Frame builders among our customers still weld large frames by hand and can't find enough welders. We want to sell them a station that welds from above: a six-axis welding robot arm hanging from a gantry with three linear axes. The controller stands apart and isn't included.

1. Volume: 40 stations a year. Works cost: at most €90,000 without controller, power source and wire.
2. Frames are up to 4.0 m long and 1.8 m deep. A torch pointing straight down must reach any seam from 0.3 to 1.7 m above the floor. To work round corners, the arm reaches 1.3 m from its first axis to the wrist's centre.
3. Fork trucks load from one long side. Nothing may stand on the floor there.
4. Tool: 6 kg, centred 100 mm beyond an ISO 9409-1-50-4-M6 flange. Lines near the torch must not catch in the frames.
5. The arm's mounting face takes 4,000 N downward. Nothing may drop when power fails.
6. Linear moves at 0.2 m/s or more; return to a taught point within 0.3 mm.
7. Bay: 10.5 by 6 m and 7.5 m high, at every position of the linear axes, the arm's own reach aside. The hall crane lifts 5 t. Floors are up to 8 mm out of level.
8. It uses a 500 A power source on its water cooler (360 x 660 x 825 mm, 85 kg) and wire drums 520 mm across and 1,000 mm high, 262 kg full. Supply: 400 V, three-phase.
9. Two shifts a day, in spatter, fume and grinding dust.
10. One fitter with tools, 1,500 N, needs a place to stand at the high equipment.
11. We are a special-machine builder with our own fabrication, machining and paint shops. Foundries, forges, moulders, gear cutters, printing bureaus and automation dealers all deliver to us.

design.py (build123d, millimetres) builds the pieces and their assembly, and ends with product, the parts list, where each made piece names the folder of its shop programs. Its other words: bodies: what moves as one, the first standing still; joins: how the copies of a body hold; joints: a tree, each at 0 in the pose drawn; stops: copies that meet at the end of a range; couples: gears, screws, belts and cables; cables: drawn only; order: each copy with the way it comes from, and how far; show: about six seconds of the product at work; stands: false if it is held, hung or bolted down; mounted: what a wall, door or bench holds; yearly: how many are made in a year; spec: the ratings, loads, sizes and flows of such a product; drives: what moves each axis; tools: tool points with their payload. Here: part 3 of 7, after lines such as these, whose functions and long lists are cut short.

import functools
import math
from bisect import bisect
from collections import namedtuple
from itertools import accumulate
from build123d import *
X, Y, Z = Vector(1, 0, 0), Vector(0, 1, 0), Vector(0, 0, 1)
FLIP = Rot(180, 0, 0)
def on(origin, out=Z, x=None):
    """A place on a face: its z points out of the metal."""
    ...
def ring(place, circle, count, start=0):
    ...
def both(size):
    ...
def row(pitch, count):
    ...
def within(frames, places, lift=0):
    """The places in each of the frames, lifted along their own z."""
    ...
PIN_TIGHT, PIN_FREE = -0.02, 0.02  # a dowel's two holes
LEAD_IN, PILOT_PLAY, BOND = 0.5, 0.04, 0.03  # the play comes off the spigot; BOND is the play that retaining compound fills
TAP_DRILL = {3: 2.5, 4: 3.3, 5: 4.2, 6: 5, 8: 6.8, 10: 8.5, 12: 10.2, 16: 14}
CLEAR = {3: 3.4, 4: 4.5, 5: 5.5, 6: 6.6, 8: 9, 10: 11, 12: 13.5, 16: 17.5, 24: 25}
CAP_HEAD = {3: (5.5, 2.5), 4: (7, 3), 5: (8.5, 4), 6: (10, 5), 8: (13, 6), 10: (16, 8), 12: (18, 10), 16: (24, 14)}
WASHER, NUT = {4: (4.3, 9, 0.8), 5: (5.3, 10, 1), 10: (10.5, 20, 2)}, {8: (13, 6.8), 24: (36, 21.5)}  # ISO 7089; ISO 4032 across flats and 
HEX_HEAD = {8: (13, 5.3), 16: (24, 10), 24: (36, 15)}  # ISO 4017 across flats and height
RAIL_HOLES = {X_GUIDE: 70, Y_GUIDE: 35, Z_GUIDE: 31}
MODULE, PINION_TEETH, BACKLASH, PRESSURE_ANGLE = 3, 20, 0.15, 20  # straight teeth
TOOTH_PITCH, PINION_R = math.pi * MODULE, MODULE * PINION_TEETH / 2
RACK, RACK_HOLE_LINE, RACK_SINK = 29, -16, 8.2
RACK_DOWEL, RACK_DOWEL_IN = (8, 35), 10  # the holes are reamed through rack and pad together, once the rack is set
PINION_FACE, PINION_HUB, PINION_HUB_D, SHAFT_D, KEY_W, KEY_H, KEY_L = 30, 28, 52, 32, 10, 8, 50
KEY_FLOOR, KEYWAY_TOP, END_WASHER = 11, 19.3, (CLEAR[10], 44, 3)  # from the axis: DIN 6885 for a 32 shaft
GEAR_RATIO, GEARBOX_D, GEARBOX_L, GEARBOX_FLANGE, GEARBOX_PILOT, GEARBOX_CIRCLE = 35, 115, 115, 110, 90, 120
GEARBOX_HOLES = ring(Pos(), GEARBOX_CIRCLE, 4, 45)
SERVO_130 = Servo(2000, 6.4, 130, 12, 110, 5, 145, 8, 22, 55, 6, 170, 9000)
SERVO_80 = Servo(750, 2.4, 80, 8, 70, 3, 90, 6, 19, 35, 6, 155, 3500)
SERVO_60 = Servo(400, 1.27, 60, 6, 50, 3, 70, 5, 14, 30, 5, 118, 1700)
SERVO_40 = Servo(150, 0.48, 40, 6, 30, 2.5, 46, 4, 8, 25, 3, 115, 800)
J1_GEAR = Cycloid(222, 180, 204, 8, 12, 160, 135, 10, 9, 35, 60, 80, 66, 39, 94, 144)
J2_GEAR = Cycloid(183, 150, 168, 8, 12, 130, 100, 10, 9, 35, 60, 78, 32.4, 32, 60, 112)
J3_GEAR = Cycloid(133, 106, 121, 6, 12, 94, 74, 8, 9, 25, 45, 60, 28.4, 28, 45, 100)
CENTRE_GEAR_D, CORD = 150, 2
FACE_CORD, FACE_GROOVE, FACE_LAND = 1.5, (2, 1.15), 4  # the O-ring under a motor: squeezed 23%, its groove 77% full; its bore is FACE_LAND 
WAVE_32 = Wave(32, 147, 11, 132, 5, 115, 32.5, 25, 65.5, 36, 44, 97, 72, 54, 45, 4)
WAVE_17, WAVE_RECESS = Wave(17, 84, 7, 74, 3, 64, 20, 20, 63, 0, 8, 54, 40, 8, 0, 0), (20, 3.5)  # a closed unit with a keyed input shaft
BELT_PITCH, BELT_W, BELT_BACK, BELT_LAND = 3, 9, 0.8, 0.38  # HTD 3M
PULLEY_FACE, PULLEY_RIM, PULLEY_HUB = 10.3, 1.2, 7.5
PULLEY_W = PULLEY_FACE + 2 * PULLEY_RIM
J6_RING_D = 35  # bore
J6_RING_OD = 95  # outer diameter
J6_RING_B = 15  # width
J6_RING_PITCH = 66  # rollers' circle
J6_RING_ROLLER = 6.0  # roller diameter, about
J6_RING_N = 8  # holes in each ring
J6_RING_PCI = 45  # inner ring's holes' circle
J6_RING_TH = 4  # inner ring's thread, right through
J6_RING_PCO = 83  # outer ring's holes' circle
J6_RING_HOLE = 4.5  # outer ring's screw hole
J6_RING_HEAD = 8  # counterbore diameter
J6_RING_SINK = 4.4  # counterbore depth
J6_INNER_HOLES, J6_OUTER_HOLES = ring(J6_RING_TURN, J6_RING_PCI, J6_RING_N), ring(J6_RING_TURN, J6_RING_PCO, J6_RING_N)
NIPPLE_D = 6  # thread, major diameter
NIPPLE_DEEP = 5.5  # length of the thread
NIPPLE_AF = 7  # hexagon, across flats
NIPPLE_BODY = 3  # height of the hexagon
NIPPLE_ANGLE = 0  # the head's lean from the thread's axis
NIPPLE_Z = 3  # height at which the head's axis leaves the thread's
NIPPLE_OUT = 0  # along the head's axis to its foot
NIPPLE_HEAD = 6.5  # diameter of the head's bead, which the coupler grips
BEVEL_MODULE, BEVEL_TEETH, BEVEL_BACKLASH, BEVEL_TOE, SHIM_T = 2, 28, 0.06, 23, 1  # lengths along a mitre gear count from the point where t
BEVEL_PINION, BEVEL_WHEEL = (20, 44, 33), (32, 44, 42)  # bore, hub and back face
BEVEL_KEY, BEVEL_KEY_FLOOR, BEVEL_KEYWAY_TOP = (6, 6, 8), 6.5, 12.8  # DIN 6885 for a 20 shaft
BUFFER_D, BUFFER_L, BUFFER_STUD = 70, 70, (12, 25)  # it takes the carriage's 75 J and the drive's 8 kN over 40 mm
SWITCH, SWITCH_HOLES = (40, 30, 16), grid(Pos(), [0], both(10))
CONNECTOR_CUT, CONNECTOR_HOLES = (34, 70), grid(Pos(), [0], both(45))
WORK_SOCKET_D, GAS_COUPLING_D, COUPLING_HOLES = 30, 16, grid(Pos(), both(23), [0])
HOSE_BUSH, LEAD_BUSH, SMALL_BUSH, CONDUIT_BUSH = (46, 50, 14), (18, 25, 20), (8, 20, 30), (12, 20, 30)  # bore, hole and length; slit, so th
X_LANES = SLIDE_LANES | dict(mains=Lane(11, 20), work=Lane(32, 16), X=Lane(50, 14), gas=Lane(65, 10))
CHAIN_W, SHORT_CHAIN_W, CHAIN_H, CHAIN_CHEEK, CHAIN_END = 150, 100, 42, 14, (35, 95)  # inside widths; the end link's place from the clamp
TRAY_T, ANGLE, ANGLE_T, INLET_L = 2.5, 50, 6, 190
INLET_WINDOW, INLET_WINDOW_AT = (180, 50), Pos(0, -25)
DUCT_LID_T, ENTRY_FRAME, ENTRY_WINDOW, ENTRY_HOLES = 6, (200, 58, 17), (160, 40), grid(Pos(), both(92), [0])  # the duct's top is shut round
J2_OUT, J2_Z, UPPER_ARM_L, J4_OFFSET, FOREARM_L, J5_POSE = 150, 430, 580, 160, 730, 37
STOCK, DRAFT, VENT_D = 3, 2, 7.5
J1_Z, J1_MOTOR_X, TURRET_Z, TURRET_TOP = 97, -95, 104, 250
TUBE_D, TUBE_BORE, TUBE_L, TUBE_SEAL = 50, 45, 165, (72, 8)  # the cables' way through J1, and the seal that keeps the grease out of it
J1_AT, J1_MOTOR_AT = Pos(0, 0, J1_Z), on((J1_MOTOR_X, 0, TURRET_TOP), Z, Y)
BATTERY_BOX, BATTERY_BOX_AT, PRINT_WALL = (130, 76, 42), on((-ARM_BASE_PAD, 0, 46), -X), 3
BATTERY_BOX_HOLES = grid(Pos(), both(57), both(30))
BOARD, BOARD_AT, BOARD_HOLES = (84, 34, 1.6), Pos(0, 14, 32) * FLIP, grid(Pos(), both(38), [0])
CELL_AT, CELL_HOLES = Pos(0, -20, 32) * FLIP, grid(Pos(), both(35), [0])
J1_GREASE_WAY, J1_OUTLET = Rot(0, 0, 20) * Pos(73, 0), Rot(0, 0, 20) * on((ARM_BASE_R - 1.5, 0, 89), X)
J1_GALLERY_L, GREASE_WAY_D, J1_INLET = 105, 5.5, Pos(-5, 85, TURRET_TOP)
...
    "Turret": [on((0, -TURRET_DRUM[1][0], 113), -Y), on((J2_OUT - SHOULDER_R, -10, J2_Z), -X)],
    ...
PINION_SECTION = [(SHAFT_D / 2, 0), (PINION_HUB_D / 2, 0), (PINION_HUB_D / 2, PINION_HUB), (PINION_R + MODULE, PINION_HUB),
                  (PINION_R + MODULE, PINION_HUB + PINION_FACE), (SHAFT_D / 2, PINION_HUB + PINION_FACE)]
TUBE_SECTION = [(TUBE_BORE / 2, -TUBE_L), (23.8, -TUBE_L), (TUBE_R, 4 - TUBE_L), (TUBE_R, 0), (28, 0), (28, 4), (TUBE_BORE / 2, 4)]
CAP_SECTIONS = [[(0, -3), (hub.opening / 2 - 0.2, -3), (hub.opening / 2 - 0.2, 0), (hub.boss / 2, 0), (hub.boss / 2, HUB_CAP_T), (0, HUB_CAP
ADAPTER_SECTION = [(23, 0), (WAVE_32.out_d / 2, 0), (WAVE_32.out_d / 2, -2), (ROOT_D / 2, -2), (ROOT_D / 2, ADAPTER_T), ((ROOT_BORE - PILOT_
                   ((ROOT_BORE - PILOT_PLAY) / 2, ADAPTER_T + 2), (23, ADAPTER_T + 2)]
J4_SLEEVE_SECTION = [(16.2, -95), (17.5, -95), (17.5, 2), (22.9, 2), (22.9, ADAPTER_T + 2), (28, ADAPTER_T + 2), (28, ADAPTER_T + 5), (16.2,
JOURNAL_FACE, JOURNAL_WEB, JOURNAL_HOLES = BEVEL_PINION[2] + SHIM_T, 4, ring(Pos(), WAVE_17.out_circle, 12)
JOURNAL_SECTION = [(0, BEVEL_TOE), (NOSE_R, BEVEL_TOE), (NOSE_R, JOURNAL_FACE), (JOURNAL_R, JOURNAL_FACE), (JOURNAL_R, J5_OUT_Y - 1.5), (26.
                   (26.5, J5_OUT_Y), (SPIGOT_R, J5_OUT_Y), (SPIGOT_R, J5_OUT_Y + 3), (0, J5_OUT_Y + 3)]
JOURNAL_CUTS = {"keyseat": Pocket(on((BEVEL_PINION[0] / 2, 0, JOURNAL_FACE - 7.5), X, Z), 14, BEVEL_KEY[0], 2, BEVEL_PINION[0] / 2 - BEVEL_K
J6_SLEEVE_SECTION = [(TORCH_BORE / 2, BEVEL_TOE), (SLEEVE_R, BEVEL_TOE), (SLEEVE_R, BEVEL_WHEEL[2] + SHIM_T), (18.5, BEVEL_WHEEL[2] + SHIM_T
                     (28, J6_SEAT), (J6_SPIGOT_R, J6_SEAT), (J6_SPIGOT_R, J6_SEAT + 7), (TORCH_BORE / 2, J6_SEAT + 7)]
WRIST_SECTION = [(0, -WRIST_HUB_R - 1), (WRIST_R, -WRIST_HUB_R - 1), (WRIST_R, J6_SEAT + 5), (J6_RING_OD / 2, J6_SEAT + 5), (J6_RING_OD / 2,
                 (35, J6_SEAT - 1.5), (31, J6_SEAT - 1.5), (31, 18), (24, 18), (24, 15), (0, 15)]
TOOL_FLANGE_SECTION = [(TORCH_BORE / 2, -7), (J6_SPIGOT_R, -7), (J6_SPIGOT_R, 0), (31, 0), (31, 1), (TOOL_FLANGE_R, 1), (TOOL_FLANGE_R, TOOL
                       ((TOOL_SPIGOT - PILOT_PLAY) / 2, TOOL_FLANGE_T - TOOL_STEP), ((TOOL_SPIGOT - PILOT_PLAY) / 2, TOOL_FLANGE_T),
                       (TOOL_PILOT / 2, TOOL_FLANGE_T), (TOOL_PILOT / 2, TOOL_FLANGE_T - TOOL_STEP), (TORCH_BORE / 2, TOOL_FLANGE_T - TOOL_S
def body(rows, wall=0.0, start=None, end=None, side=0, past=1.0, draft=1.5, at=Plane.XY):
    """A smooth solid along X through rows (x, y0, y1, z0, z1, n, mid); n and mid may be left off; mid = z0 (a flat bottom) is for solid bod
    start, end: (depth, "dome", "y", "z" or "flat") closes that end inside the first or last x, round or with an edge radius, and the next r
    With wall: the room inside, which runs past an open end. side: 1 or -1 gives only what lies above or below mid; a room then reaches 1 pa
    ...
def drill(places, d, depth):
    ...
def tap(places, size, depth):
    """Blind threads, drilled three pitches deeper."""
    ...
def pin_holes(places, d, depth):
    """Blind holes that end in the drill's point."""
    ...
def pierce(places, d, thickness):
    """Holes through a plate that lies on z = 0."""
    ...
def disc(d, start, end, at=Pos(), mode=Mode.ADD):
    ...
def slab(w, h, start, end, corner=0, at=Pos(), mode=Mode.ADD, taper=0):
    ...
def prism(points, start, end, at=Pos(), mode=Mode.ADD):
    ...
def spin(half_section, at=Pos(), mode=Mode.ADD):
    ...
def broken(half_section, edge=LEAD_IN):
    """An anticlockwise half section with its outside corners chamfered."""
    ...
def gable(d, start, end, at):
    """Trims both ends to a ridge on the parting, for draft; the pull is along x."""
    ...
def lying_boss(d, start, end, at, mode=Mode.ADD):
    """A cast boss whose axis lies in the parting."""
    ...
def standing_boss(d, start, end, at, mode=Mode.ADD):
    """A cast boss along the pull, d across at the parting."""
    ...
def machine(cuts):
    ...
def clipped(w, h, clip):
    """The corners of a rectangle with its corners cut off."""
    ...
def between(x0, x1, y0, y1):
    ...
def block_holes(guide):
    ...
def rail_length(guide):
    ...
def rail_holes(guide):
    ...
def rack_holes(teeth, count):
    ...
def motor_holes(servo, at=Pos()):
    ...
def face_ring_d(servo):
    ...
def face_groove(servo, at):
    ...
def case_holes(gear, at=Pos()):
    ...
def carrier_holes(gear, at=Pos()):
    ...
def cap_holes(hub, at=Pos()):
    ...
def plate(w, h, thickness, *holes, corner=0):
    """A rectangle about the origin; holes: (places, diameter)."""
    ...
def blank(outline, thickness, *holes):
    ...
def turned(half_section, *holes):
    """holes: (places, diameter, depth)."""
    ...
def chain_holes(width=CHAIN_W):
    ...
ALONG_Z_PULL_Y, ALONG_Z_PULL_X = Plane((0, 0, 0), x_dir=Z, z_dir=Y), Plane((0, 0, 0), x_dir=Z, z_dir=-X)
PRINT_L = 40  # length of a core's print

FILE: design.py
@functools.cache
def turret_skin():
    with BuildPart() as part:
        spin(TURRET_DRUM)
        gable(2 * TURRET_DRUM[1][0], TURRET_Z - 2, TURRET_TOP + 2, Rot(0, 0, 90))
        add(body(TURRET_EAR, at=ALONG_Z_PULL_Y))
        standing_boss(2 * SHOULDER_R, CARRIER_Y + J2_GEAR.seat - STOCK, J2_MOTOR_Y + STOCK, on((J2_OUT, 0, J2_Z), Y))
        slab(*EAR_POCKET[:2], 0, EAR_POCKET[2], 20, EAR_POCKET_AT, Mode.SUBTRACT, DRAFT)
    return part.part


def turret_cores():
    with BuildPart() as room:
        spin(TURRET_ROOM)
        gable(2 * TURRET_DRUM[1][0], TURRET_Z - 2 * PRINT_L, TURRET_TOP, Rot(0, 0, 90))
    with BuildPart() as shoulder:
        standing_boss(SERVO_130.pilot - 2 * STOCK, CARRIER_Y + J2_GEAR.seat - PRINT_L, J2_MOTOR_Y + PRINT_L, on((J2_OUT, 0, J2_Z), Y))
    return [room.part, shoulder.part]


def make_turret():
    with BuildPart() as part:
        add(turret_skin())
        add(turret_cores(), mode=Mode.SUBTRACT)
        machine(TURRET_CUTS)
        drill(TURRET_VENTS, VENT_D, 22)
        drill([J1_INLET], 6, 8)
        drill([J1_INLET], TAP_DRILL[6], 26)
        drill([J2_OUTLET], 8, 12)
        drill([J2_OUTLET], TAP_DRILL[8], 31)
        pin_holes(MARKS["Turret"], MARK_D, MARK_DEPTH)
        tap(case_holes(J1_GEAR, TURRET_CUTS["J1 pilot"].at) + case_holes(J2_GEAR, TURRET_CUTS["J2 pilot"].at), 8, 18)
        tap(motor_holes(SERVO_130, J1_MOTOR_AT) + motor_holes(SERVO_130, J2_MOTOR_AT), 8, 16)
        for face in (J1_MOTOR_AT, J2_MOTOR_AT):
            face_groove(SERVO_130, face)
        tap(within([Pos(0, 0, TURRET_TOP)], TURRET_COVER_HOLES), 4, 8)
    return part.part


@functools.cache
def upper_arm_skin():
    with BuildPart() as part:
        add(body(UPPER_ARM, at=ALONG_Z_PULL_X, **UPPER_ARM_ENDS))
        for hub in HUBS:
            lying_boss(hub.boss, HUB_OUT - STOCK, HUB_IN + STOCK, on((0, 0, hub.z), Y))
        for side in (-1, 1):  # pad under the hose cover
            slab(26, HOSE_COVER[0] + 10, 0, 41, 4, on((0, HUB_OUT + 9, HOSE_COVER_AT.position.Z), X * side), taper=DRAFT)
        slab(*STOP_LUG[:2], 30, STOP_LUG[2], 6, on(STOP_LUG_AT, X), taper=DRAFT)
    return part.part


@functools.cache
def upper_arm_cores():
    with BuildPart() as room:
        add(body(UPPER_ARM, UPPER_ARM_WALL, at=ALONG_Z_PULL_X, **UPPER_ARM_ENDS))
        for hub in HUBS:
            axis = on((0, 0, hub.z), Y)
            lying_boss(hub.boss + 70, HUB_FLOOR - 2, HUB_IN, axis, Mode.SUBTRACT)
            lying_boss(hub.boss - 4, HUB_OUT, HUB_OUT + 20, axis, Mode.SUBTRACT)
            lying_boss(hub.opening - 2 * STOCK, HUB_OUT - PRINT_L, HUB_OUT + 30, axis)
    return [room.part]


def make_upper_arm():
    with BuildPart() as part:
        add(upper_arm_skin())
        add(upper_arm_cores(), mode=Mode.SUBTRACT)
        machine(UPPER_ARM_CUTS)
        drill(UPPER_ARM_VENTS, VENT_D, HUB_IN - HUB_OUT)
        drill(HUB_INLETS, 6, CARRIER_Y - HUB_FLOOR)
        pin_holes(MARKS["Upper arm"], MARK_D, MARK_DEPTH)
        for hub in HUBS:
            drill(carrier_holes(hub.gear, on((0, CARRIER_Y, hub.z), Y)), CLEAR[hub.gear.out_screw], CARRIER_Y - HUB_FLOOR)
            tap(cap_holes(hub, on((0, HUB_OUT, hub.z), -Y)), 5, 10)
        tap(within([HOSE_COVER_AT], HOSE_COVER_HOLES), 4, 8)
    return part.part


@functools.cache
def elbow_skin():
    with BuildPart() as part:
        add(body(ELBOW_WEB, at=ALONG_Z_PULL_Y))
        standing_boss(2 * ELBOW_R, CARRIER_Y + J3_GEAR.seat - STOCK, ELBOW_SIDE + STOCK, on((0, 0, 0), Y, -Z))
        lying_boss(2 * BARREL_R, BARREL_X[0] - STOCK, BARREL_X[1] + STOCK, on((0, 0, J4_OFFSET), X))
    return part.part


@functools.cache
def elbow_cores():
    with BuildPart() as barrel:
        add(body(ELBOW_ROOM, at=ALONG_Z_PULL_Y))
        lying_boss(BARREL_BORE, BARREL_X[0] - PRINT_L, BARREL_X[1] + PRINT_L, on((0, 0, J4_OFFSET), X))
    with BuildPart() as well:
        spin([(0, -70), (47, -70), (49.5, -8), (46, 4), (32, 4), (32, J3_MOTOR_Y + STOCK), (58, J3_MOTOR_Y + STOCK), (55, ELBOW_SIDE + PRINT_L), (0, ELBOW_SIDE + PRINT_L)], on((0, 0, 0), Y))
    return [barrel.part, well.part]


def make_elbow():
    with BuildPart() as part:
        add(elbow_skin())
        add(elbow_cores(), mode=Mode.SUBTRACT)
        machine(ELBOW_CUTS)
        tap(case_holes(J3_GEAR, ELBOW_CUTS["J3 pilot"].at) + motor_holes(SERVO_80, J3_MOTOR_AT) + within([BARREL_REAR], BARREL_HOLES), 6, 15)
        tap(within([BARREL_FRONT], BELT_CASE_HOLES), 5, 14)
        pin_holes(within([BARREL_FRONT], CASE_DOWELS), CASE_DOWEL[0] + PIN_TIGHT, CASE_DOWEL_IN + 1)
        drill([J3_OUTLET], 8, 14)
        drill([J3_OUTLET], TAP_DRILL[8], 26)
        pin_holes(MARKS["Elbow"], MARK_D, MARK_DEPTH)
        face_groove(SERVO_80, J3_MOTOR_AT)
        drill([LEAD_WAY_AT], LEAD_BUSH[1], 30)
        drill([J3_LEAD_AT], SMALL_BUSH[1], 40)
    return part.part


def belt_case_outline(start, end, taper=0):
    """The round middle with the motor's lobe and the hatch's."""
    spin([(0, start), (BELT_CASE_R, start), (BELT_CASE_R - (end - start) * math.tan(math.radians(taper)), end), (0, end)], Rot(0, 0, 90))
    slab(J4_CENTRES + MOTOR_LOBE[0] / 2, MOTOR_LOBE[1], start, end, LOBE_CORNER, Pos((J4_CENTRES + MOTOR_LOBE[0] / 2) / 2, 0), taper=taper)
    slab(HATCH_LOBE[0] / 2 - HATCH_AT, HATCH_LOBE[1], start, end, LOBE_CORNER, Pos((HATCH_AT - HATCH_LOBE[0] / 2) / 2, 0), taper=taper)


def belt_case_skin():
    with BuildPart() as part:
        belt_case_outline(-STOCK, BELT_CASE_T + STOCK, DRAFT)
    return part.part


def belt_case_cores():
    with BuildPart() as room:
        for at, reach in ((Pos(15, 0, -STOCK), BELT_CASE_T + STOCK - 8), (Pos(15, 0, -STOCK) * FLIP, PRINT_L)):
            slab(282, 74, 0, reach, 16, at, taper=DRAFT)
        standing_boss(110, -PRINT_L, BELT_CASE_T + PRINT_L, on((0, 0, -STOCK), Z, Y))
    return [room.part]


def make_belt_case():
    with BuildPart() as part:
        add(belt_case_skin())
        add(belt_case_cores(), mode=Mode.SUBTRACT)
        machine(BELT_CASE_CUTS)
        pierce(BELT_CASE_HOLES, CLEAR[6], BELT_CASE_T)
        tap(within([Pos(0, 0, BELT_CASE_T)], J4_CASE_HOLES), 5, 12)
        pin_holes(within([FLIP], CASE_DOWELS), CASE_DOWEL[0] + PIN_FREE, CASE_DOWEL_IN + 1)
        drill([TENSION_PORT], 12, 22)
        pin_holes(MARKS["Belt case"], MARK_D, MARK_DEPTH)
    return part.part


def make_j4_motor_plate():
    with BuildPart() as part:
        belt_case_outline(0, J4_PLATE_T)
        pierce([Pos()], 60, J4_PLATE_T)
        pierce([Pos(HATCH_AT, 0)], 36, J4_PLATE_T)  # a hook through this leads a new belt over the large pulley
        slab(*ROLL_WINDOW, 0, J4_PLATE_T, 3, Pos(J4_CENTRES, 0), Mode.SUBTRACT)
        pierce(BELT_CASE_HOLES + CASE_DOWELS, CLEAR[6], J4_PLATE_T)  # the dowels pass freely: they locate the belt case on the elbow
        pierce(within([MOTOR_HOOD_AT], ROLL_PLATE_SLOTS), 5, J4_PLATE_T)
        pierce(within([MOTOR_HOOD_AT], MOTOR_HOOD_HOLES) + within([Pos(HATCH_AT, 0)], HATCH_HOLES), 4, J4_PLATE_T)
    return part.part


def make_roll_motor_plate():
    thickness = ROLL_PLATE[2]
    with BuildPart() as part:
        slab(*ROLL_PLATE[:2], 0, thickness, 6)
        for slot in ROLL_PLATE_SLOTS:  # these tension the belt
            slab(*ROLL_PLATE_EAR, 0, thickness, at=slot)
            slab(CLEAR[5] + 6, CLEAR[5], 0, thickness, CLEAR[5] / 2, slot, Mode.SUBTRACT)
        pierce([Pos()], SERVO_60.pilot + 0.4, thickness)
        pierce(motor_holes(SERVO_60), 5, thickness)
    return part.part

def fork_outline(z):
    """The slot between the tines at height z: it flares from the parting."""
    flare = abs(z) * math.tan(math.radians(DRAFT))
    half = [Vector(x - 2 * flare, y + flare if y else 0, z) for x, y in FORK]
    points = [Vector(p.X, -p.Y, z) for p in half[:0:-1]] + half
    return Wire([Edge.make_line(points[0], points[1]), Edge.make_spline(points[1:-1], [-X, X]), Edge.make_line(points[-2], points[-1]), Edge.make_line(points[-1], points[0])])


@functools.cache
def forearm_skin():
    with BuildPart() as part:
        add(body(FOREARM, end=(50, "y")))
        add(Solid.make_loft([fork_outline(z) for z in (-75, 0, 75)], ruled=True), mode=Mode.SUBTRACT)
        lying_boss(ROOT_D, ROOT_X - STOCK, ROOT_X + ROOT_T + 2, on((0, 0, 0), X, Z))
        for side in (-1, 1):
            lying_boss(2 * TINE_BOSS_R, TINE_BOSS_Y + 1.5, TINE_Y - 6, on((FOREARM_L, 0, 0), Y * side, Z))
    return part.part


@functools.cache
def forearm_cores():
    with BuildPart() as room:
        add(body(FOREARM_ROOM, end=(8, "flat")))
        lying_boss(ROOT_BORE - 2 * STOCK, ROOT_X - PRINT_L - 20, ROOT_X + 45, on((0, 0, 0), X, Z))
        lying_boss(TORCH_WAY, FOREARM_ROOM[-2][0], FORK[0][0] + PRINT_L, on((0, 0, 0), X, Z))
    with BuildPart() as eyes:
        lying_boss(WAVE_17.body - 2 * STOCK, *both(TINE_Y + PRINT_L), on((FOREARM_L, 0, 0), Y, Z))
    return [room.part, eyes.part]


def make_forearm():
    with BuildPart() as part:
        add(forearm_skin())
        add(forearm_cores(), mode=Mode.SUBTRACT)
        machine(FOREARM_CUTS)
        drill(within([FOREARM_CUTS["pilot"].at], ROOT_HOLES), CLEAR[6], ROOT_T)
        for joint in ("J5", "J6"):
            drill(ring(FOREARM_CUTS[f"{joint} pilot"].at, WAVE_17.circle, 12), 3, J5_SEAT_Y - TINE_BOSS_Y)
        pin_holes(MARKS["Forearm"], MARK_D, MARK_DEPTH)
        drill(within(SIDES, within([Pos(*WRIST_MOTOR)], MOTOR_PLATE_HOLES) + BELT_COVER_HOLES[::2]), 4, 16)
        tap(within(SIDES, BELT_COVER_HOLES[1:2]), 4, 11)
    return part.part


@functools.cache
def belt_cover_skin():
    return body([(*r[:6], -STOCK) for r in BELT_COVER], side=1, **BELT_COVER_ENDS)


@functools.cache
def belt_cover_cores():
    with BuildPart() as room:
        add(body([(*r[:6], -STOCK) for r in BELT_COVER], BELT_COVER_WALL, **BELT_COVER_ENDS))
        for boss in BELT_COVER_HOLES:
            spin([(0, -STOCK), (5, -STOCK), (6.5, 40), (0, 40)], boss, Mode.SUBTRACT)
    return [room.part]


def make_belt_cover():
    with BuildPart() as part:
        add(belt_cover_skin())
        add(belt_cover_cores(), mode=Mode.SUBTRACT)
        machine(BELT_COVER_CUTS)
        pierce(BELT_COVER_HOLES, CLEAR[4], COVER_SCREW_SEAT)
        drill(within([Pos(0, 0, COVER_SCREW_SEAT + 10)], BELT_COVER_HOLES), 8.5, 10)
    return part.part


# ======== Arm: turned, milled and printed pieces

def make_cable_tube():
    return turned(TUBE_SECTION)


def hub_cap(k):
    return turned(CAP_SECTIONS[k], (cap_holes(HUBS[k], Pos(0, 0, HUB_CAP_T)), CLEAR[5], HUB_CAP_T))


def make_shoulder_cap():
    return hub_cap(0)


def make_elbow_cap():
    return hub_cap(1)


def make_forearm_adapter():
    with BuildPart() as part:
        spin(broken(ADAPTER_SECTION))
        drill(ring(Pos(0, 0, ADAPTER_T + 2), WAVE_32.out_circle, 12), CLEAR[5], ADAPTER_T + 2)
        drill(within([Pos(0, 0, ADAPTER_T)], ROOT_HOLES), 6, ADAPTER_T + 2)
        pin_holes(MARKS["Forearm adapter"], MARK_D, MARK_DEPTH)
    return part.part


def make_wrist_motor_plate():
    with BuildPart() as part:
        slab(*MOTOR_PLATE[:2], 0, MOTOR_PLATE[2], 12)
        pierce([Pos()], SERVO_40.pilot + 0.3, MOTOR_PLATE[2])
        pierce(motor_holes(SERVO_40), 4, MOTOR_PLATE[2])
        for slot in MOTOR_PLATE_HOLES:  # these tension the belt
            slab(CLEAR[4] + 4, CLEAR[4], 0, MOTOR_PLATE[2], CLEAR[4] / 2, slot, Mode.SUBTRACT)
    return part.part


def wrist_hub(inset=0):
    """The wrist's outline, seen along J5."""
    r, neck = WRIST_HUB_R - inset, WRIST_R + 1 - inset
    with BuildSketch() as outline:
        Circle(r)
        Polygon((0, -r), (WRIST_NECK, -neck), (WRIST_NECK, neck), (0, r), align=None)
    return outline.sketch


def make_wrist():
    with BuildPart() as part:
        spin(broken(WRIST_SECTION), on((0, 0, 0), X, Z))
        with BuildSketch(Plane.XZ):
            with Locations((WRIST_NECK, 0)):
                Rectangle(120, 120, align=(Align.MAX, Align.CENTER))
            add(wrist_hub(), mode=Mode.SUBTRACT)
        extrude(amount=60, both=True, mode=Mode.SUBTRACT)
        machine(WRIST_CUTS)
        drill(ring(on((0, J5_OUT_Y, 0), Y), WAVE_17.out_circle, 12), CLEAR[3], 7)
        tap(within([J6_AT], J6_OUTER_HOLES), 4, 12)
        pin_holes(MARKS["Wrist"], MARK_D, MARK_DEPTH)
    return part.part


def make_wrist_liner():
    """Bedded in sealant, it lines the torch cable's slot and leads the cable into J6 through a bell mouth; with its O-ring it shuts the mitre gears' grease in."""
    width, bore, step = WRIST_SLOT[1] - 0.2, TORCH_BORE / 2, BEVEL_TOE - 0.8 * LINER_RING[1]
    axis = on((0, 0, 0), X, Z)
    with BuildPart() as part:
        slab(WRIST_SLOT[0] - 0.2, width, *both(WRIST_R), WRIST_SLOT_R, Pos(WRIST_SLOT_X, 0))
        extrude(Plane.XZ * wrist_hub(0.5), width, both=True, mode=Mode.INTERSECT)
        spin([(0, LINER_FLOOR), (18.8, LINER_FLOOR), (18.8, step), (LINER_RING[0] / 2, step), (LINER_RING[0] / 2, BEVEL_TOE - 0.4), (0, BEVEL_TOE - 0.4)], axis)
        prism(between(-WRIST_R, LINER_FLOOR, *both(width / 2 - LINER_WALL)), *both(WRIST_R), mode=Mode.SUBTRACT)
        with BuildSketch():
            with BuildLine():
                Polyline((LINER_FLOOR, bore + 3.5), (LINER_FLOOR, 0), (BEVEL_TOE, 0), (BEVEL_TOE, bore))
                TangentArc((BEVEL_TOE, bore), (LINER_FLOOR, bore + 3.5), tangent=-X)
            make_face()
        revolve(axis=Axis.X, mode=Mode.SUBTRACT)
    return part.part


def make_j4_sleeve():
    return turned(J4_SLEEVE_SECTION)


def make_j6_sleeve():
    """J6's hollow shaft."""
    return turned(J6_SLEEVE_SECTION, (within([Pos(0, 0, J6_SEAT)], J6_INNER_HOLES), CLEAR[4], TOOL_WEB), (BEVEL_SCREWS, 5.1, 10))


def make_wrist_journal():
    """On the J6 reducer's output: it drives the bevel pinion, and carries that side of the wrist."""
    with BuildPart() as part:
        spin(broken(JOURNAL_SECTION))
        machine(JOURNAL_CUTS)
        pierce(JOURNAL_HOLES, CLEAR[3], J5_OUT_Y)
        pierce(JOURNAL_HOLES, 6.2, J5_OUT_Y - JOURNAL_WEB)
    return part.part


def make_tool_flange():
    face = Pos(0, 0, TOOL_FLANGE_T)
    with BuildPart() as part:
        spin(broken(TOOL_FLANGE_SECTION))
        pierce(J6_INNER_HOLES, CLEAR[4], TOOL_WEB)
        drill(within([face], J6_INNER_HOLES), 7.5, TOOL_FLANGE_T - TOOL_WEB)
        pierce(TOOL_HOLES, 6, TOOL_FLANGE_T)
        pin_holes([face * TOOL_PIN], TOOL_PIN_D + 0.01, 8)
        pin_holes(MARKS["Tool flange"], MARK_D, MARK_DEPTH)
    return part.part


def make_feeder_plate():
    with BuildPart() as part:
        disc(2 * BARREL_R, 0, FEEDER_PLATE_T)
        slab(*FEEDER[:2], 0, FEEDER_PLATE_T, 10, FEEDER_AT)
        pierce([Pos()], 90, FEEDER_PLATE_T)
        pierce(BARREL_HOLES + within([FEEDER_AT], FEEDER_HOLES), CLEAR[6], FEEDER_PLATE_T)
    return part.part


def make_feeder_shelf():
    return plate(FEEDER[0], FEEDER_FOOT + FEEDER[2], FEEDER_SHELF_T)


def screw_wells(places, height):
    """Sleeves from a hood's roof to its rim, each with a floor for an M4 screw's head."""
    for place in places:
        disc(13, 0, height - 1, place)
        disc(8.5, 4, height, place, Mode.SUBTRACT)
    pierce(places, CLEAR[4], 4)


def hood(size, corner, screws):
    """A rounded box that is open at z = 0."""
    for inset, mode in ((0, Mode.ADD), (PRINT_WALL, Mode.SUBTRACT)):
        with BuildPart(mode=Mode.PRIVATE) as solid:
            slab(size[0] - 2 * inset, size[1] - 2 * inset, 0, size[2] - inset, corner - inset)
            fillet(solid.edges().group_by(Axis.Z)[-1], 5 - inset)
        add(solid.part, mode=mode)
    screw_wells(screws, size[2])


def make_motor_hood():
    with BuildPart() as part:
        hood(MOTOR_HOOD, 16, MOTOR_HOOD_HOLES)
        drill([PLUG_WAY_AT], PLUG_WAY_D, PRINT_WALL)
    return part.part


def make_belt_hatch():
    with BuildPart() as part:
        hood(HATCH, 16, HATCH_HOLES)
    return part.part


def make_battery_box():
    with BuildPart() as part:
        hood(BATTERY_BOX, 8, BATTERY_BOX_HOLES)
        for boss in within([BOARD_AT], BOARD_HOLES) + within([CELL_AT], CELL_HOLES):
            disc(7, -8, 0, boss)
            drill([boss], 2.2, 8.6)
    return part.part


def make_turret_cover():
    with BuildPart() as part:
        for inset, mode in ((0, Mode.ADD), (PRINT_WALL, Mode.SUBTRACT)):
            with BuildPart(mode=mode) as solid:
                with BuildSketch() as outline:
                    Circle(TURRET_COVER_R - inset)
                    with Locations(Pos(TURRET_COVER_EDGE[0] - inset, TURRET_COVER_EDGE[1] - inset)):
                        Rectangle(400, 400, align=Align.MAX, mode=Mode.INTERSECT)
                    fillet(outline.vertices(), 10 - inset)
                extrude(amount=TURRET_COVER_H - inset)
                fillet(solid.edges().group_by(Axis.Z)[-1], 6 - inset)
        screw_wells(TURRET_COVER_HOLES, TURRET_COVER_H)
    return part.part


def make_hose_cover():
    length, width, height = HOSE_COVER
    with BuildPart() as part:
        slab(length, width + 24, 0, 4, 6)
        with BuildSketch(Plane.YZ):
            RectangleRounded(width, 2 * height, 16)
            Rectangle(width, height, align=(Align.CENTER, Align.MIN), mode=Mode.INTERSECT)
        extrude(amount=length / 2, both=True)
        with BuildSketch(Plane.YZ):
            RectangleRounded(width - 2 * PRINT_WALL, 2 * (height - PRINT_WALL), 16 - PRINT_WALL)
        extrude(amount=length / 2, both=True, mode=Mode.SUBTRACT)
        pierce(HOSE_COVER_HOLES, CLEAR[4], 4)
    return part.part


def make_pinion():
    angle = math.radians(PRESSURE_ANGLE)
    base, root, tip = PINION_R * math.cos(angle), PINION_R - 1.25 * MODULE, PINION_R + MODULE + 0.5

    def flank(r, side):
        roll = math.acos(min(base / r, 1))
        turn = (TOOTH_PITCH / 2 + BACKLASH) / (2 * PINION_R) - (math.tan(angle) - angle) + math.tan(roll) - roll
        return r * math.cos(turn), side * r * math.sin(turn)

    with BuildSketch() as gap:
        with BuildLine():
            for side in (-1, 1):
                Line(flank(root, side), flank(base, side))
                Spline([flank(base + (tip - base) * (k / 5) ** 1.5, side) for k in range(6)])
            for r in (root, tip):
                Line(flank(r, -1), flank(r, 1))
        make_face()
    with BuildPart() as part:
        spin(broken(PINION_SECTION))
        with BuildSketch(Plane.XY.offset(PINION_HUB)):
            with PolarLocations(0, PINION_TEETH, start_angle=180 / PINION_TEETH):
                add(gap.sketch)
        extrude(amount=PINION_FACE, mode=Mode.SUBTRACT)
        prism(between(0, KEYWAY_TOP, *both(KEY_W / 2)), 0, PINION_HUB + PINION_FACE, mode=Mode.SUBTRACT)
    return part.part


def make_end_washer():
    return make_ring(*END_WASHER)


# ======== Bought parts

def make_cap_screw(d, length):
    head, key = CAP_HEAD[d]
    with BuildPart() as part:
        spin([(0, -length), (d / 2, -length), (d / 2, 0), (head / 2, 0), (head / 2, d), (0, d)])
        with BuildSketch(Plane.XY.offset(d)):
            RegularPolygon(key / 2, 6, major_radius=False)
        extrude(amount=-0.55 * d, mode=Mode.SUBTRACT)
    return part.part


def make_button_screw():
    with BuildPart() as part:
        spin([(0, -20), (5, -20), (5, 0), (8.75, 0), (8.75, 0.8), (7.95, 2.2), (3.5, 5.5), (0, 5.5)])
        with BuildSketch(Plane.XY.offset(5.5)):
            RegularPolygon(3, 6, major_radius=False)
        extrude(amount=-3.3, mode=Mode.SUBTRACT)
    return part.part


def make_set_screw(d, length):
    with BuildPart() as part:
        disc(d, -length, 0)
        with BuildSketch():
            RegularPolygon(d / 4, 6, major_radius=False)
        extrude(amount=-d / 2, mode=Mode.SUBTRACT)
    return part.part


def make_dowel(d, length):
    with BuildPart() as part:
        spin(broken(between(0, d / 2, 0, length), d / 10))
    return part.part


def make_grease_nipple():
    lean = math.radians(NIPPLE_ANGLE)
    along = (math.sin(lean), 0, math.cos(lean))
    with BuildPart() as nipple:
        Cylinder(NIPPLE_D / 2, NIPPLE_DEEP, align=(Align.CENTER, Align.CENTER, Align.MAX))
        chamfer(nipple.edges().group_by(Axis.Z)[0], 0.6)
        with BuildSketch():
            RegularPolygon(NIPPLE_AF / 2, 6, major_radius=False, rotation=30)  # a flat faces +x
        extrude(amount=NIPPLE_BODY)
        with BuildSketch(Plane(origin=(0, 0, NIPPLE_Z), x_dir=(along[2], 0, -along[0]), z_dir=(0, -1, 0))):  # half the head
            f = NIPPLE_OUT
            Polygon((0, 0), (3, 0), (3, f), (2.45, f + 1.4), (2.45, f + 2.8), (NIPPLE_HEAD / 2, f + 3.8), (NIPPLE_HEAD / 2, f + 4.9), (1.6, f + 7.5), (0, f + 7.5), align=None)
        revolve(axis=Axis((0, 0, NIPPLE_Z), along))
        with Locations(Plane(origin=(0, 0, NIPPLE_Z), x_dir=(along[2], 0, -along[0]), z_dir=along).offset(NIPPLE_OUT + 7.5)):
            Cylinder(1, 1, mode=Mode.SUBTRACT)
            with Locations((0, 0, -0.9)):
                Sphere(0.9)  # the ball that closes it
        with Locations((0, 0, -NIPPLE_DEEP)):
            Cylinder(1.25, NIPPLE_DEEP + NIPPLE_Z, align=(Align.CENTER, Align.CENTER, Align.MIN), mode=Mode.SUBTRACT)
    return nipple.part


def make_tapping_screw():
    return turned([(0, -9.5), (1.45, -9.5), (1.45, 0), (2.8, 0), (2.8, 2.4), (0, 2.4)])


def make_hex_bolt(d, length):
    flats, height = HEX_HEAD[d]
    with BuildPart() as part:
        with BuildSketch():
            RegularPolygon(flats / 2, 6, major_radius=False)
        extrude(amount=height)
        disc(d, -length, 0)
    return part.part


def make_nut(d):
    with BuildPart() as part:
        with BuildSketch():
            RegularPolygon(NUT[d][0] / 2, 6, major_radius=False)
            Circle(d / 2, mode=Mode.SUBTRACT)
        extrude(amount=NUT[d][1])
    return part.part


def make_ring(bore, outside, width):
    with BuildPart() as part:
        spin(between(bore / 2, outside / 2, 0, width))
    return part.part


def make_inner_ring(size):
    return make_ring(size[0], 0.68 * size[0] + 0.32 * size[1], size[2])


def make_outer_ring(size):
    return make_ring(0.68 * size[0] + 0.32 * size[1] + 0.1, *size[1:])


def make_o_ring(seat):
    with BuildPart() as part:
        Torus(seat / 2 - 0.3 * CORD, CORD / 2)
    return part.part


def make_face_ring(servo):
    with BuildPart() as part:
        Torus(face_ring_d(servo) / 2, FACE_CORD / 2)
    return part.part


def make_tube_seal():
    r, h, w = TUBE_D / 2, (TUBE_SEAL[0] - TUBE_D) / 2, TUBE_SEAL[1]
    case = [(0.93, 0), (1, 0.1), (1, 0.9), (0.93, 1), (0.76, 1), (0.72, 0.95), (0.72, 0.28)]
    lip = [(0.3, 0.28), (0.25, 0.42), (0.3, 0.56), (0.3, 0.76), (0.36, 0.8), (0.36, 0.88), (0.3, 0.95), (0.23, 0.95), (0, 0.72), (0.205, 0.28), (0.22, 0)]
    with BuildPart() as part:
        with BuildSketch(Plane.XZ):
            Polygon(*[(r + a * h, b * w) for a, b in case], *[(r + a * w, b * w) for a, b in lip], align=None)
            with Locations((r + 0.34 * w, 0.66 * w)):
                Circle(0.07 * w)  # garter spring
        revolve(axis=Axis.Z)
    return part.part


def make_bush(size):
    return make_ring(size[0], size[1] - 0.1, size[2])


def make_edge_guard():
    with BuildPart() as part:
        for lip, start, end, mode in ((2, -1.5, 0, Mode.ADD), (0, 0, TRAY_T, Mode.ADD), (2, TRAY_T, TRAY_T + 1.5, Mode.ADD), (-5, -1.5, TRAY_T + 1.5, Mode.SUBTRACT)):
            slab(INLET_WINDOW[0] + 2 * lip, INLET_WINDOW[1] + 2 * lip, start, end, 12 + lip, mode=mode)
    return part.part


def rail_section(guide, play=0):
    w, n, h = guide.rail_w / 2 + play, guide.waist / 2 + play, guide.rail_h
    half = [(w, -play), (w, 0.45 * h), (n, 0.58 * h), (n, 0.68 * h), (w, 0.8 * h), (w, 0.95 * h + play), (w - 0.05 * h, h + play)]
    return half + [(-y, z) for y, z in half[::-1]]


def make_rail(guide, lengths=1):
    holes = within([Pos(0, 0, guide.rail_h)], rail_holes(guide)[:RAIL_HOLES[guide] // lengths])
    with BuildPart() as part:
        prism(rail_section(guide), 0, rail_length(guide) / lengths, Plane.YZ.location)
        drill(holes, CLEAR[guide.screw], guide.rail_h)
        drill(holes, CAP_HEAD[guide.screw][0] + guide.screw // 6, guide.sink)
    return part.part


def make_guide_block(guide):
    with BuildPart() as part:
        slab(guide.steel, guide.body, guide.gap, guide.height)
        slab(guide.steel, guide.width, guide.height - guide.flange, guide.height)
        slab(guide.length, guide.body - 2, guide.gap, guide.height - 2)  # end caps with their seals
        prism(rail_section(guide, 0.1), -guide.length / 2, guide.length / 2, Plane.YZ.location, Mode.SUBTRACT)
        drill(within([Pos(0, 0, guide.height)], block_holes(guide)), guide.thread, guide.flange)
    return part.part


def make_rack(teeth, screws, dowels):
    slope, half = math.tan(math.radians(PRESSURE_ANGLE)), TOOTH_PITCH / 4
    flank = [(half + 1.25 * MODULE * slope, -1.25 * MODULE), (half - MODULE * slope, MODULE)]
    tooth = [(-x, y) for x, y in flank] + flank[::-1]
    line = [(0, -1.25 * MODULE), *((middle + x, y) for middle in row(TOOTH_PITCH, teeth) for x, y in tooth), (teeth * TOOTH_PITCH, -1.25 * MODULE)]
    with BuildPart() as part:
        prism([(0, MODULE - RACK), (teeth * TOOTH_PITCH, MODULE - RACK), *line[::-1]], 0, RACK)
        pierce(rack_holes(teeth, screws), CLEAR[8], RACK)
        pierce(rack_holes(teeth, dowels), RACK_DOWEL[0] + PIN_FREE, RACK)
        drill(within([Pos(0, 0, RACK)], rack_holes(teeth, screws)), 14, RACK_SINK)
    return part.part


def make_buffer():
    r, length = BUFFER_STUD[0] / 2, BUFFER_STUD[1]
    return turned([(0, -length), (r, -length), (r, 0), (BUFFER_D / 2, 0), (BUFFER_D / 2, BUFFER_L), (0, BUFFER_L)])


def make_chain_end(width):
    with BuildPart() as part:
        prism(between(*both(width / 2 + CHAIN_CHEEK), *CHAIN_END), 0, CHAIN_H)
        fillet(part.edges().filter_by(Axis.X).group_by(Axis.Y)[-1], 15)
        prism(between(*both(width / 2), *CHAIN_END), 6, CHAIN_H, mode=Mode.SUBTRACT)
        pierce(chain_holes(width), CLEAR[6], CHAIN_H)
    return part.part


def make_entry_frame():
    return plate(*ENTRY_FRAME, (ENTRY_HOLES, CLEAR[5]), *[([Pos(lane.at, 0)], lane.d) for lane in X_LANES.values()], corner=5)


def make_limit_switch():
    with BuildPart() as part:
        slab(*SWITCH[:2], 0, SWITCH[2], 2)
        drill(within([FLIP], SWITCH_HOLES), 4, 12)
    return part.part


def servo_body(servo, start, end):
    """The corners are cut away for the flange's screws."""
    clip = servo.flange - math.sqrt(2) * (servo.circle - CAP_HEAD[servo.screw][0] - 3) / 2
    prism(clipped(servo.flange, servo.flange, clip), start, end)


def servo_shaft(servo, start, end, at=Pos(), mode=Mode.ADD):
    """The keyed shaft end, or its seat in a hub."""
    disc(servo.shaft, start, end, at, mode)
    prism(between(0, servo.shaft / 2 + 0.4 * servo.key, *both(servo.key / 2)), start, end, at, mode)


def make_servo_stator(servo):
    with BuildPart() as part:
        slab(servo.flange, servo.flange, -servo.plate, 0, servo.flange / 10)
        drill(motor_holes(servo), CLEAR[servo.screw], servo.plate)
        servo_body(servo, -0.6 * servo.length, -servo.plate)
        spin(broken([(0, -1), ((servo.pilot - PILOT_PLAY) / 2, -1), ((servo.pilot - PILOT_PLAY) / 2, servo.spigot), (0, servo.spigot)]))
        disc(servo.flange / 2 + 1, -0.55 * servo.length - 0.2, 0.2 - servo.plate, mode=Mode.SUBTRACT)
        disc(servo.shaft + 0.1, -servo.length, servo.spigot, mode=Mode.SUBTRACT)
    return part.part


def make_servo_brake(servo):
    with BuildPart() as part:
        servo_body(servo, -0.8 * servo.length, -0.6 * servo.length)
        if servo.flange > 40:  # keyed socket for power, brake and encoder
            disc(servo.flange / 5, 0, servo.flange / 6, on((servo.flange / 2, 0, -0.7 * servo.length), X))
        disc(0.6 * servo.flange + 1, -0.72 * servo.length - 0.3, 0.3 - 0.68 * servo.length, mode=Mode.SUBTRACT)
        disc(servo.shaft + 1, -servo.length, 0, mode=Mode.SUBTRACT)
    return part.part


def make_servo_encoder(servo):
    with BuildPart() as part:
        spin(broken(between(0, 0.42 * servo.flange, -servo.length, -0.8 * servo.length), 1.5))
        disc(0.7 * servo.flange, 3 - servo.length, 0, mode=Mode.SUBTRACT)
        if servo.flange == 40:  # the smallest has its keyed socket on its end
            slab(16, 12, -servo.length - 9, -servo.length, 2)
    return part.part


def make_servo_rotor(servo):
    with BuildPart() as part:
        disc(servo.shaft, -0.9 * servo.length, servo.shaft_l)
        servo_shaft(servo, 0.3 * servo.shaft_l, servo.shaft_l)
        disc(servo.flange / 2, -0.55 * servo.length, -servo.plate)  # magnets
        disc(0.6 * servo.flange, -0.72 * servo.length, -0.68 * servo.length)  # brake disc
        disc(servo.flange / 2, -0.9 * servo.length, 1.5 - 0.9 * servo.length)  # code disc
        if servo.shaft > 14:
            drill([Pos(0, 0, servo.shaft_l)], 6, 16)
    return part.part


def make_gearbox_case(reach):
    motor = Pos(0, 0, -GEARBOX_L) * FLIP
    with BuildPart() as part:
        slab(SERVO_130.flange, SERVO_130.flange, -GEARBOX_L, 30 - GEARBOX_L, 13)
        disc(GEARBOX_D, -GEARBOX_L, -20)
        slab(GEARBOX_FLANGE, GEARBOX_FLANGE, -20, 0, 14)
        spin(broken(between(0, (GEARBOX_PILOT - PILOT_PLAY) / 2, -1, reach - PINION_FACE - PINION_HUB - 2)))
        disc(90.2, -55.5, -14.8, mode=Mode.SUBTRACT)  # ring gear
        disc(40.1, 7.8 - GEARBOX_L, reach, mode=Mode.SUBTRACT)
        drill([motor], SERVO_130.pilot, SERVO_130.spigot + 1)
        drill([motor], 32, 10)
        drill(motor_holes(SERVO_130, motor), 8, 18)
        drill(GEARBOX_HOLES, 10, 18)
    return part.part


def make_gearbox_output(reach):
    with BuildPart() as part:
        disc(90, -54.8, -15)  # planet carrier
        disc(40, -15, reach - PINION_FACE - PINION_HUB)
        spin(broken(between(0, SHAFT_D / 2, 0, reach - 1)))
        drill([Pos(0, 0, reach - 1)], 10, 22)
        prism(between(KEY_FLOOR, SHAFT_D, *both(KEY_W / 2)), reach - KEY_L - 3, reach - 3, mode=Mode.SUBTRACT)
    return part.part


def make_gearbox_input():
    with BuildPart() as part:
        disc(40, 8 - GEARBOX_L, -55)
        servo_shaft(SERVO_130, 0, SERVO_130.shaft_l, Pos(0, 0, -GEARBOX_L), Mode.SUBTRACT)
    return part.part


def make_key():
    return blank(between(KEY_FLOOR, KEY_FLOOR + KEY_H, *both(KEY_W / 2)), KEY_L)


def make_cycloid_case(gear):
    outer, inner, groove = (gear.body - PILOT_PLAY) / 2, gear.carrier / 2 + 0.1, gear.body / 2 - 0.8 * CORD
    with BuildPart() as part:
        spin([(inner + 4, 5), (outer, 5), (outer, gear.flange_from), (gear.flange / 2, gear.flange_from), (gear.flange / 2, gear.seat), (outer, gear.seat),
              (outer, gear.seat + 5), (groove, gear.seat + 5), (groove, gear.seat + 7.7), (outer, gear.seat + 7.7), (outer, gear.length - 1), (outer - 1, gear.length),
              (inner, gear.length), (inner, gear.seat), (inner + 3, gear.seat), (inner + 3, 20), (inner, 20), (inner, 12), (inner + 4, 12)])
        drill(case_holes(gear, Pos(0, 0, gear.seat)), CLEAR[gear.screw], gear.seat - gear.flange_from)
    return part.part


def make_cycloid_carrier(gear):
    spur = gear.body / 2 - gear.bore / 2 - 9
    with BuildPart() as part:
        spin(broken(between(gear.bore / 2, (gear.carrier - PILOT_PLAY) / 2, 0, gear.length)))
        spin(between(gear.bore / 2, gear.carrier / 2 + 3, 20.1, gear.seat - 0.1))  # between the two main bearings
        drill([FLIP], gear.bore + 8, 15)
        for crank in ring(Pos(0, 0, gear.length), gear.bore + spur + 0.2, 3):  # spur gears on the crankshafts
            disc(spur / 3, 0, 12, crank)
            disc(spur, 2, 10, crank)
        drill(carrier_holes(gear, FLIP), gear.out_screw, 18)
        if gear is J1_GEAR:
            pierce([J1_GREASE_WAY], GREASE_WAY_D, gear.length)
    return part.part


def make_cycloid_seal(gear):
    return make_ring(gear.carrier - 1.2, gear.carrier + 8.4, 7)  # drawn free: lip and rim are squeezed when fitted


def make_cycloid_pinion(gear, servo, motor_z):
    with BuildPart() as part:
        spin(broken(between(CLEAR[6] / 2, gear.pinion / 2, gear.pinion_from, gear.pinion_to)))
        servo_shaft(servo, motor_z - servo.shaft_l, motor_z, mode=Mode.SUBTRACT)
    return part.part

def make_centre_gear():
    hub, top = J1_GEAR.bore / 2 - 0.05, J1_GEAR.length + 0.1
    return turned([(26, 8), (hub + 4, 8), (hub + 4, 14.9), (hub, 14.9), (hub, top), (hub + 4, top), (hub + 4, top + 1.6), (hub, top + 1.6),
                   (hub, 96), (CENTRE_GEAR_D / 2, 96), (CENTRE_GEAR_D / 2, 108), (26, 108)])


def wave_input_end(wave):
    return wave.out_z + 1 - wave.length


def make_wave_housing(wave):
    with BuildPart() as part:
        spin(broken(between(wave.shaft / 2 + 0.1, (wave.body - PILOT_PLAY) / 2, -wave.depth, wave.out_z - 3)))
        spin(between(wave.body / 2 - 1, wave.flange / 2, 0, wave.plate))
        pierce(ring(Pos(), wave.circle, 12), CLEAR[wave.screw], wave.plate)
        disc(wave.out_d + 0.2, 2, wave.out_z, mode=Mode.SUBTRACT)  # the output turns in here, on crossed rollers
    return part.part


def make_wave_output(wave):
    return turned(between(wave.shaft / 2 + 0.45, (wave.out_d - PILOT_PLAY) / 2, 2.2, wave.out_z), (ring(Pos(0, 0, wave.out_z), wave.out_circle, 12), wave.screw, 1.6 * wave.screw))


def make_wave_input(wave):
    low = wave_input_end(wave)
    return turned([(wave.bore / 2, low), (wave.in_d / 2, low), (wave.in_d / 2, -wave.depth - 0.2), (wave.shaft / 2, -wave.depth - 0.2), (wave.shaft / 2, wave.out_z + 1), (wave.bore / 2, wave.out_z + 1)],
                  (ring(Pos(0, 0, low) * FLIP, wave.in_circle, 6), wave.in_screw, 1.6 * wave.in_screw))


def make_closed_wave_output(wave):
    face = Pos(0, 0, wave.out_z)
    return turned(between(0, (wave.out_d - PILOT_PLAY) / 2, 2.2, wave.out_z), (ring(face, wave.out_circle, 12), wave.screw, 1.6 * wave.screw), ([face], *WAVE_RECESS))


def make_closed_wave_input(wave):
    with BuildPart() as part:
        disc(wave.shaft, wave_input_end(wave), 2)
        servo_shaft(SERVO_40, wave_input_end(wave), -wave.depth - 2)
    return part.part


def make_j6_outer_ring():
    p, h, c = J6_RING_PITCH / 2, J6_RING_ROLLER * 0.707, J6_RING_B / 2
    with BuildPart() as ring:
        with BuildSketch(Plane.XZ):
            with BuildLine():  # the V is the rollers' track
                Polyline((p + 0.25, 0), (J6_RING_OD / 2, 0), (J6_RING_OD / 2, J6_RING_B), (p + 0.25, J6_RING_B), (p + 0.25, c + h), (p + 0.25 + h, c), (p + 0.25, c - h), close=True)
            make_face()
        revolve(axis=Axis.Z)
        chamfer(ring.edges().filter_by(GeomType.CIRCLE).group_by(SortBy.RADIUS)[-1], J6_RING_B * 0.05)
        with Locations((0, 0, J6_RING_B)):
            with PolarLocations(J6_RING_PCO / 2, J6_RING_N):
                CounterBoreHole(J6_RING_HOLE / 2, J6_RING_HEAD / 2, J6_RING_SINK)
    return ring.part


def make_j6_inner_ring():
    p, h, c = J6_RING_PITCH / 2, J6_RING_ROLLER * 0.707, J6_RING_B / 2
    with BuildPart() as ring:
        with BuildSketch(Plane.XZ):
            with BuildLine():
                Polyline((J6_RING_D / 2, 0), (p - 0.25, 0), (p - 0.25, c - h), (p, c - h), (p + h, c), (p, c + h), (p - 0.25, c + h), (p - 0.25, J6_RING_B), (J6_RING_D / 2, J6_RING_B), close=True)
            make_face()
        revolve(axis=Axis.Z)
        chamfer(ring.edges().filter_by(GeomType.CIRCLE).group_by(SortBy.RADIUS)[0], J6_RING_B * 0.05)
        with PolarLocations(J6_RING_PCI / 2, J6_RING_N):
            Cylinder(J6_RING_TH / 2, 2 * J6_RING_B, mode=Mode.SUBTRACT)  # tapped through
    return ring.part


def make_liner_ring():
    with BuildPart() as part:
        Torus(sum(LINER_RING) / 2, LINER_RING[1] / 2)
    return part.part


def pitch_radius(teeth):
    return teeth * BELT_PITCH / (2 * math.pi)


def toothed_rim(teeth, middle, flanges):
    r = pitch_radius(teeth) - BELT_LAND
    with BuildSketch(Plane.XY.offset(middle)) as rim:
        Circle(r)
        with PolarLocations(r, teeth):
            Rectangle(2.5, 1.9, mode=Mode.SUBTRACT)
    extrude(rim.sketch, PULLEY_FACE / 2, both=True)
    for side in flanges:
        disc(2 * r + 4, *both(PULLEY_RIM / 2), Pos(0, 0, middle + side * (PULLEY_FACE + PULLEY_RIM) / 2))


def make_pulley(teeth, servo, flanges=(-1, 1)):
    """The middle of the belt lies on z = 0."""
    hub = servo.shaft + 10
    with BuildPart() as part:
        toothed_rim(teeth, 0, flanges)
        disc(hub, -PULLEY_W / 2 - PULLEY_HUB, 0)
        servo_shaft(servo, -20, 20, mode=Mode.SUBTRACT)
        drill([pulley_screw_at(servo)], 4, 6)
    return part.part


def pulley_screw_at(servo):
    return on((0, servo.shaft / 2 + 5, -(PULLEY_W + PULLEY_HUB) / 2), Y)


def make_wave_pulley(teeth, wave, middle, web):
    low = wave_input_end(wave)
    with BuildPart() as part:
        toothed_rim(teeth, middle, [1])
        disc(wave.in_d + 5, middle + PULLEY_FACE / 2, max(low + 3, middle + PULLEY_W / 2))
        disc(wave.in_d, low, 0, mode=Mode.SUBTRACT)
        disc(wave.bore, middle - PULLEY_W, 0, mode=Mode.SUBTRACT)
        for hole in ring(Pos(0, 0, low), wave.in_circle, 6):
            drill([hole], CLEAR[wave.in_screw], web)
            drill([hole * Pos(0, 0, -web)], CAP_HEAD[wave.in_screw][0] + 0.5, PULLEY_W)
    return part.part


def make_belt(teeth, centres):
    r1, r2 = map(pitch_radius, teeth)
    lean = math.asin((r1 - r2) / centres)
    with BuildSketch() as band:
        for h, mode in ((BELT_BACK, Mode.ADD), (-BELT_LAND, Mode.SUBTRACT)):
            (x1, y1), (x2, y2) = [(x + (r + h) * math.sin(lean), (r + h) * math.cos(lean)) for x, r in ((0, r1), (centres, r2))]
            with BuildLine():
                Line((x1, y1), (x2, y2))
                ThreePointArc((x2, y2), (centres + r2 + h, 0), (x2, -y2))
                Line((x2, -y2), (x1, -y1))
                ThreePointArc((x1, -y1), (-r1 - h, 0), (x1, y1))
            make_face(mode=mode)
    with BuildPart() as part:
        extrude(band.sketch, BELT_W / 2, both=True)
    return part.part


def mitre_gear(bore, hub, back, first_gap):
    """Straight teeth that run toward the origin, with the involute of the back cone."""
    cone, angle = BEVEL_MODULE * BEVEL_TEETH / math.sqrt(2), math.radians(PRESSURE_ANGLE)
    root, tip, base = -1.25 * BEVEL_MODULE, BEVEL_MODULE, cone * math.cos(angle)
    toe = BEVEL_TOE * math.sqrt(2) / (cone - root)

    def heel(height, across=0):
        return Vector((cone + height) / math.sqrt(2), across, (cone - height) / math.sqrt(2))

    def flank(r, side):
        roll = math.acos(min(base / r, 1))
        turn = (math.pi * BEVEL_MODULE + BEVEL_BACKLASH) / (4 * cone) - (math.tan(angle) - angle) + math.tan(roll) - roll
        return heel(r * math.cos(turn) - cone, side * r * math.sin(turn))

    radii = [cone + root + 0.1 + (tip - root) * k / 5 for k in range(6)]
    gap = [flank(r, -1) for r in radii] + [flank(r, 1) for r in radii[::-1]]
    rim = [heel(root) * toe, heel(tip) * toe, heel(tip), heel(root - 2)]
    spin([(bore / 2, BEVEL_TOE), *[(p.X, p.Z) for p in rim], (hub / 2, rim[-1].Z), (hub / 2, back), (bore / 2, back)])
    with PolarLocations(0, BEVEL_TEETH, start_angle=first_gap):
        add(Solid.make_loft([Wire.make_polygon([p * f for p in gap]) for f in (toe - 0.02, 1.02)], ruled=True), mode=Mode.SUBTRACT)


def make_bevel_wheel():
    with BuildPart() as part:
        mitre_gear(*BEVEL_WHEEL, 0)
        drill(BEVEL_SCREWS, 5, 8)
    return part.part


def make_bevel_pinion():
    with BuildPart() as part:
        mitre_gear(*BEVEL_PINION, 180 / BEVEL_TEETH)
        prism(between(0, BEVEL_KEYWAY_TOP, *both(BEVEL_KEY[0] / 2)), 0, BEVEL_PINION[2], mode=Mode.SUBTRACT)
    return part.part


def make_bevel_key():
    return blank(between(BEVEL_KEY_FLOOR, BEVEL_KEY_FLOOR + BEVEL_KEY[1], *both(BEVEL_KEY[0] / 2)), BEVEL_KEY[2])


def make_connector():
    with BuildPart() as part:
        slab(42, 104, 0, 8, 4)
        slab(42, 76, 8, 55, 6)
        slab(CONNECTOR_CUT[0] - 1, CONNECTOR_CUT[1] - 1, -55, 0, 4)
        pierce(CONNECTOR_HOLES, CLEAR[4], 8)
    return part.part


def make_panel_socket(d):
    with BuildPart() as part:
        slab(58, d + 6, 0, 8, 6)
        disc(d, -55, 30)
        pierce(COUPLING_HOLES, CLEAR[4], 8)
    return part.part


def make_earth_lug():
    with BuildPart() as part:
        slab(24, 13, 0, 2, 6.5, Pos(5.5, 0))
        disc(7.5, 12.5, 23.5, on((0, 0, 3.8), X))
        pierce([Pos()], 8.4, 2)
    return part.part
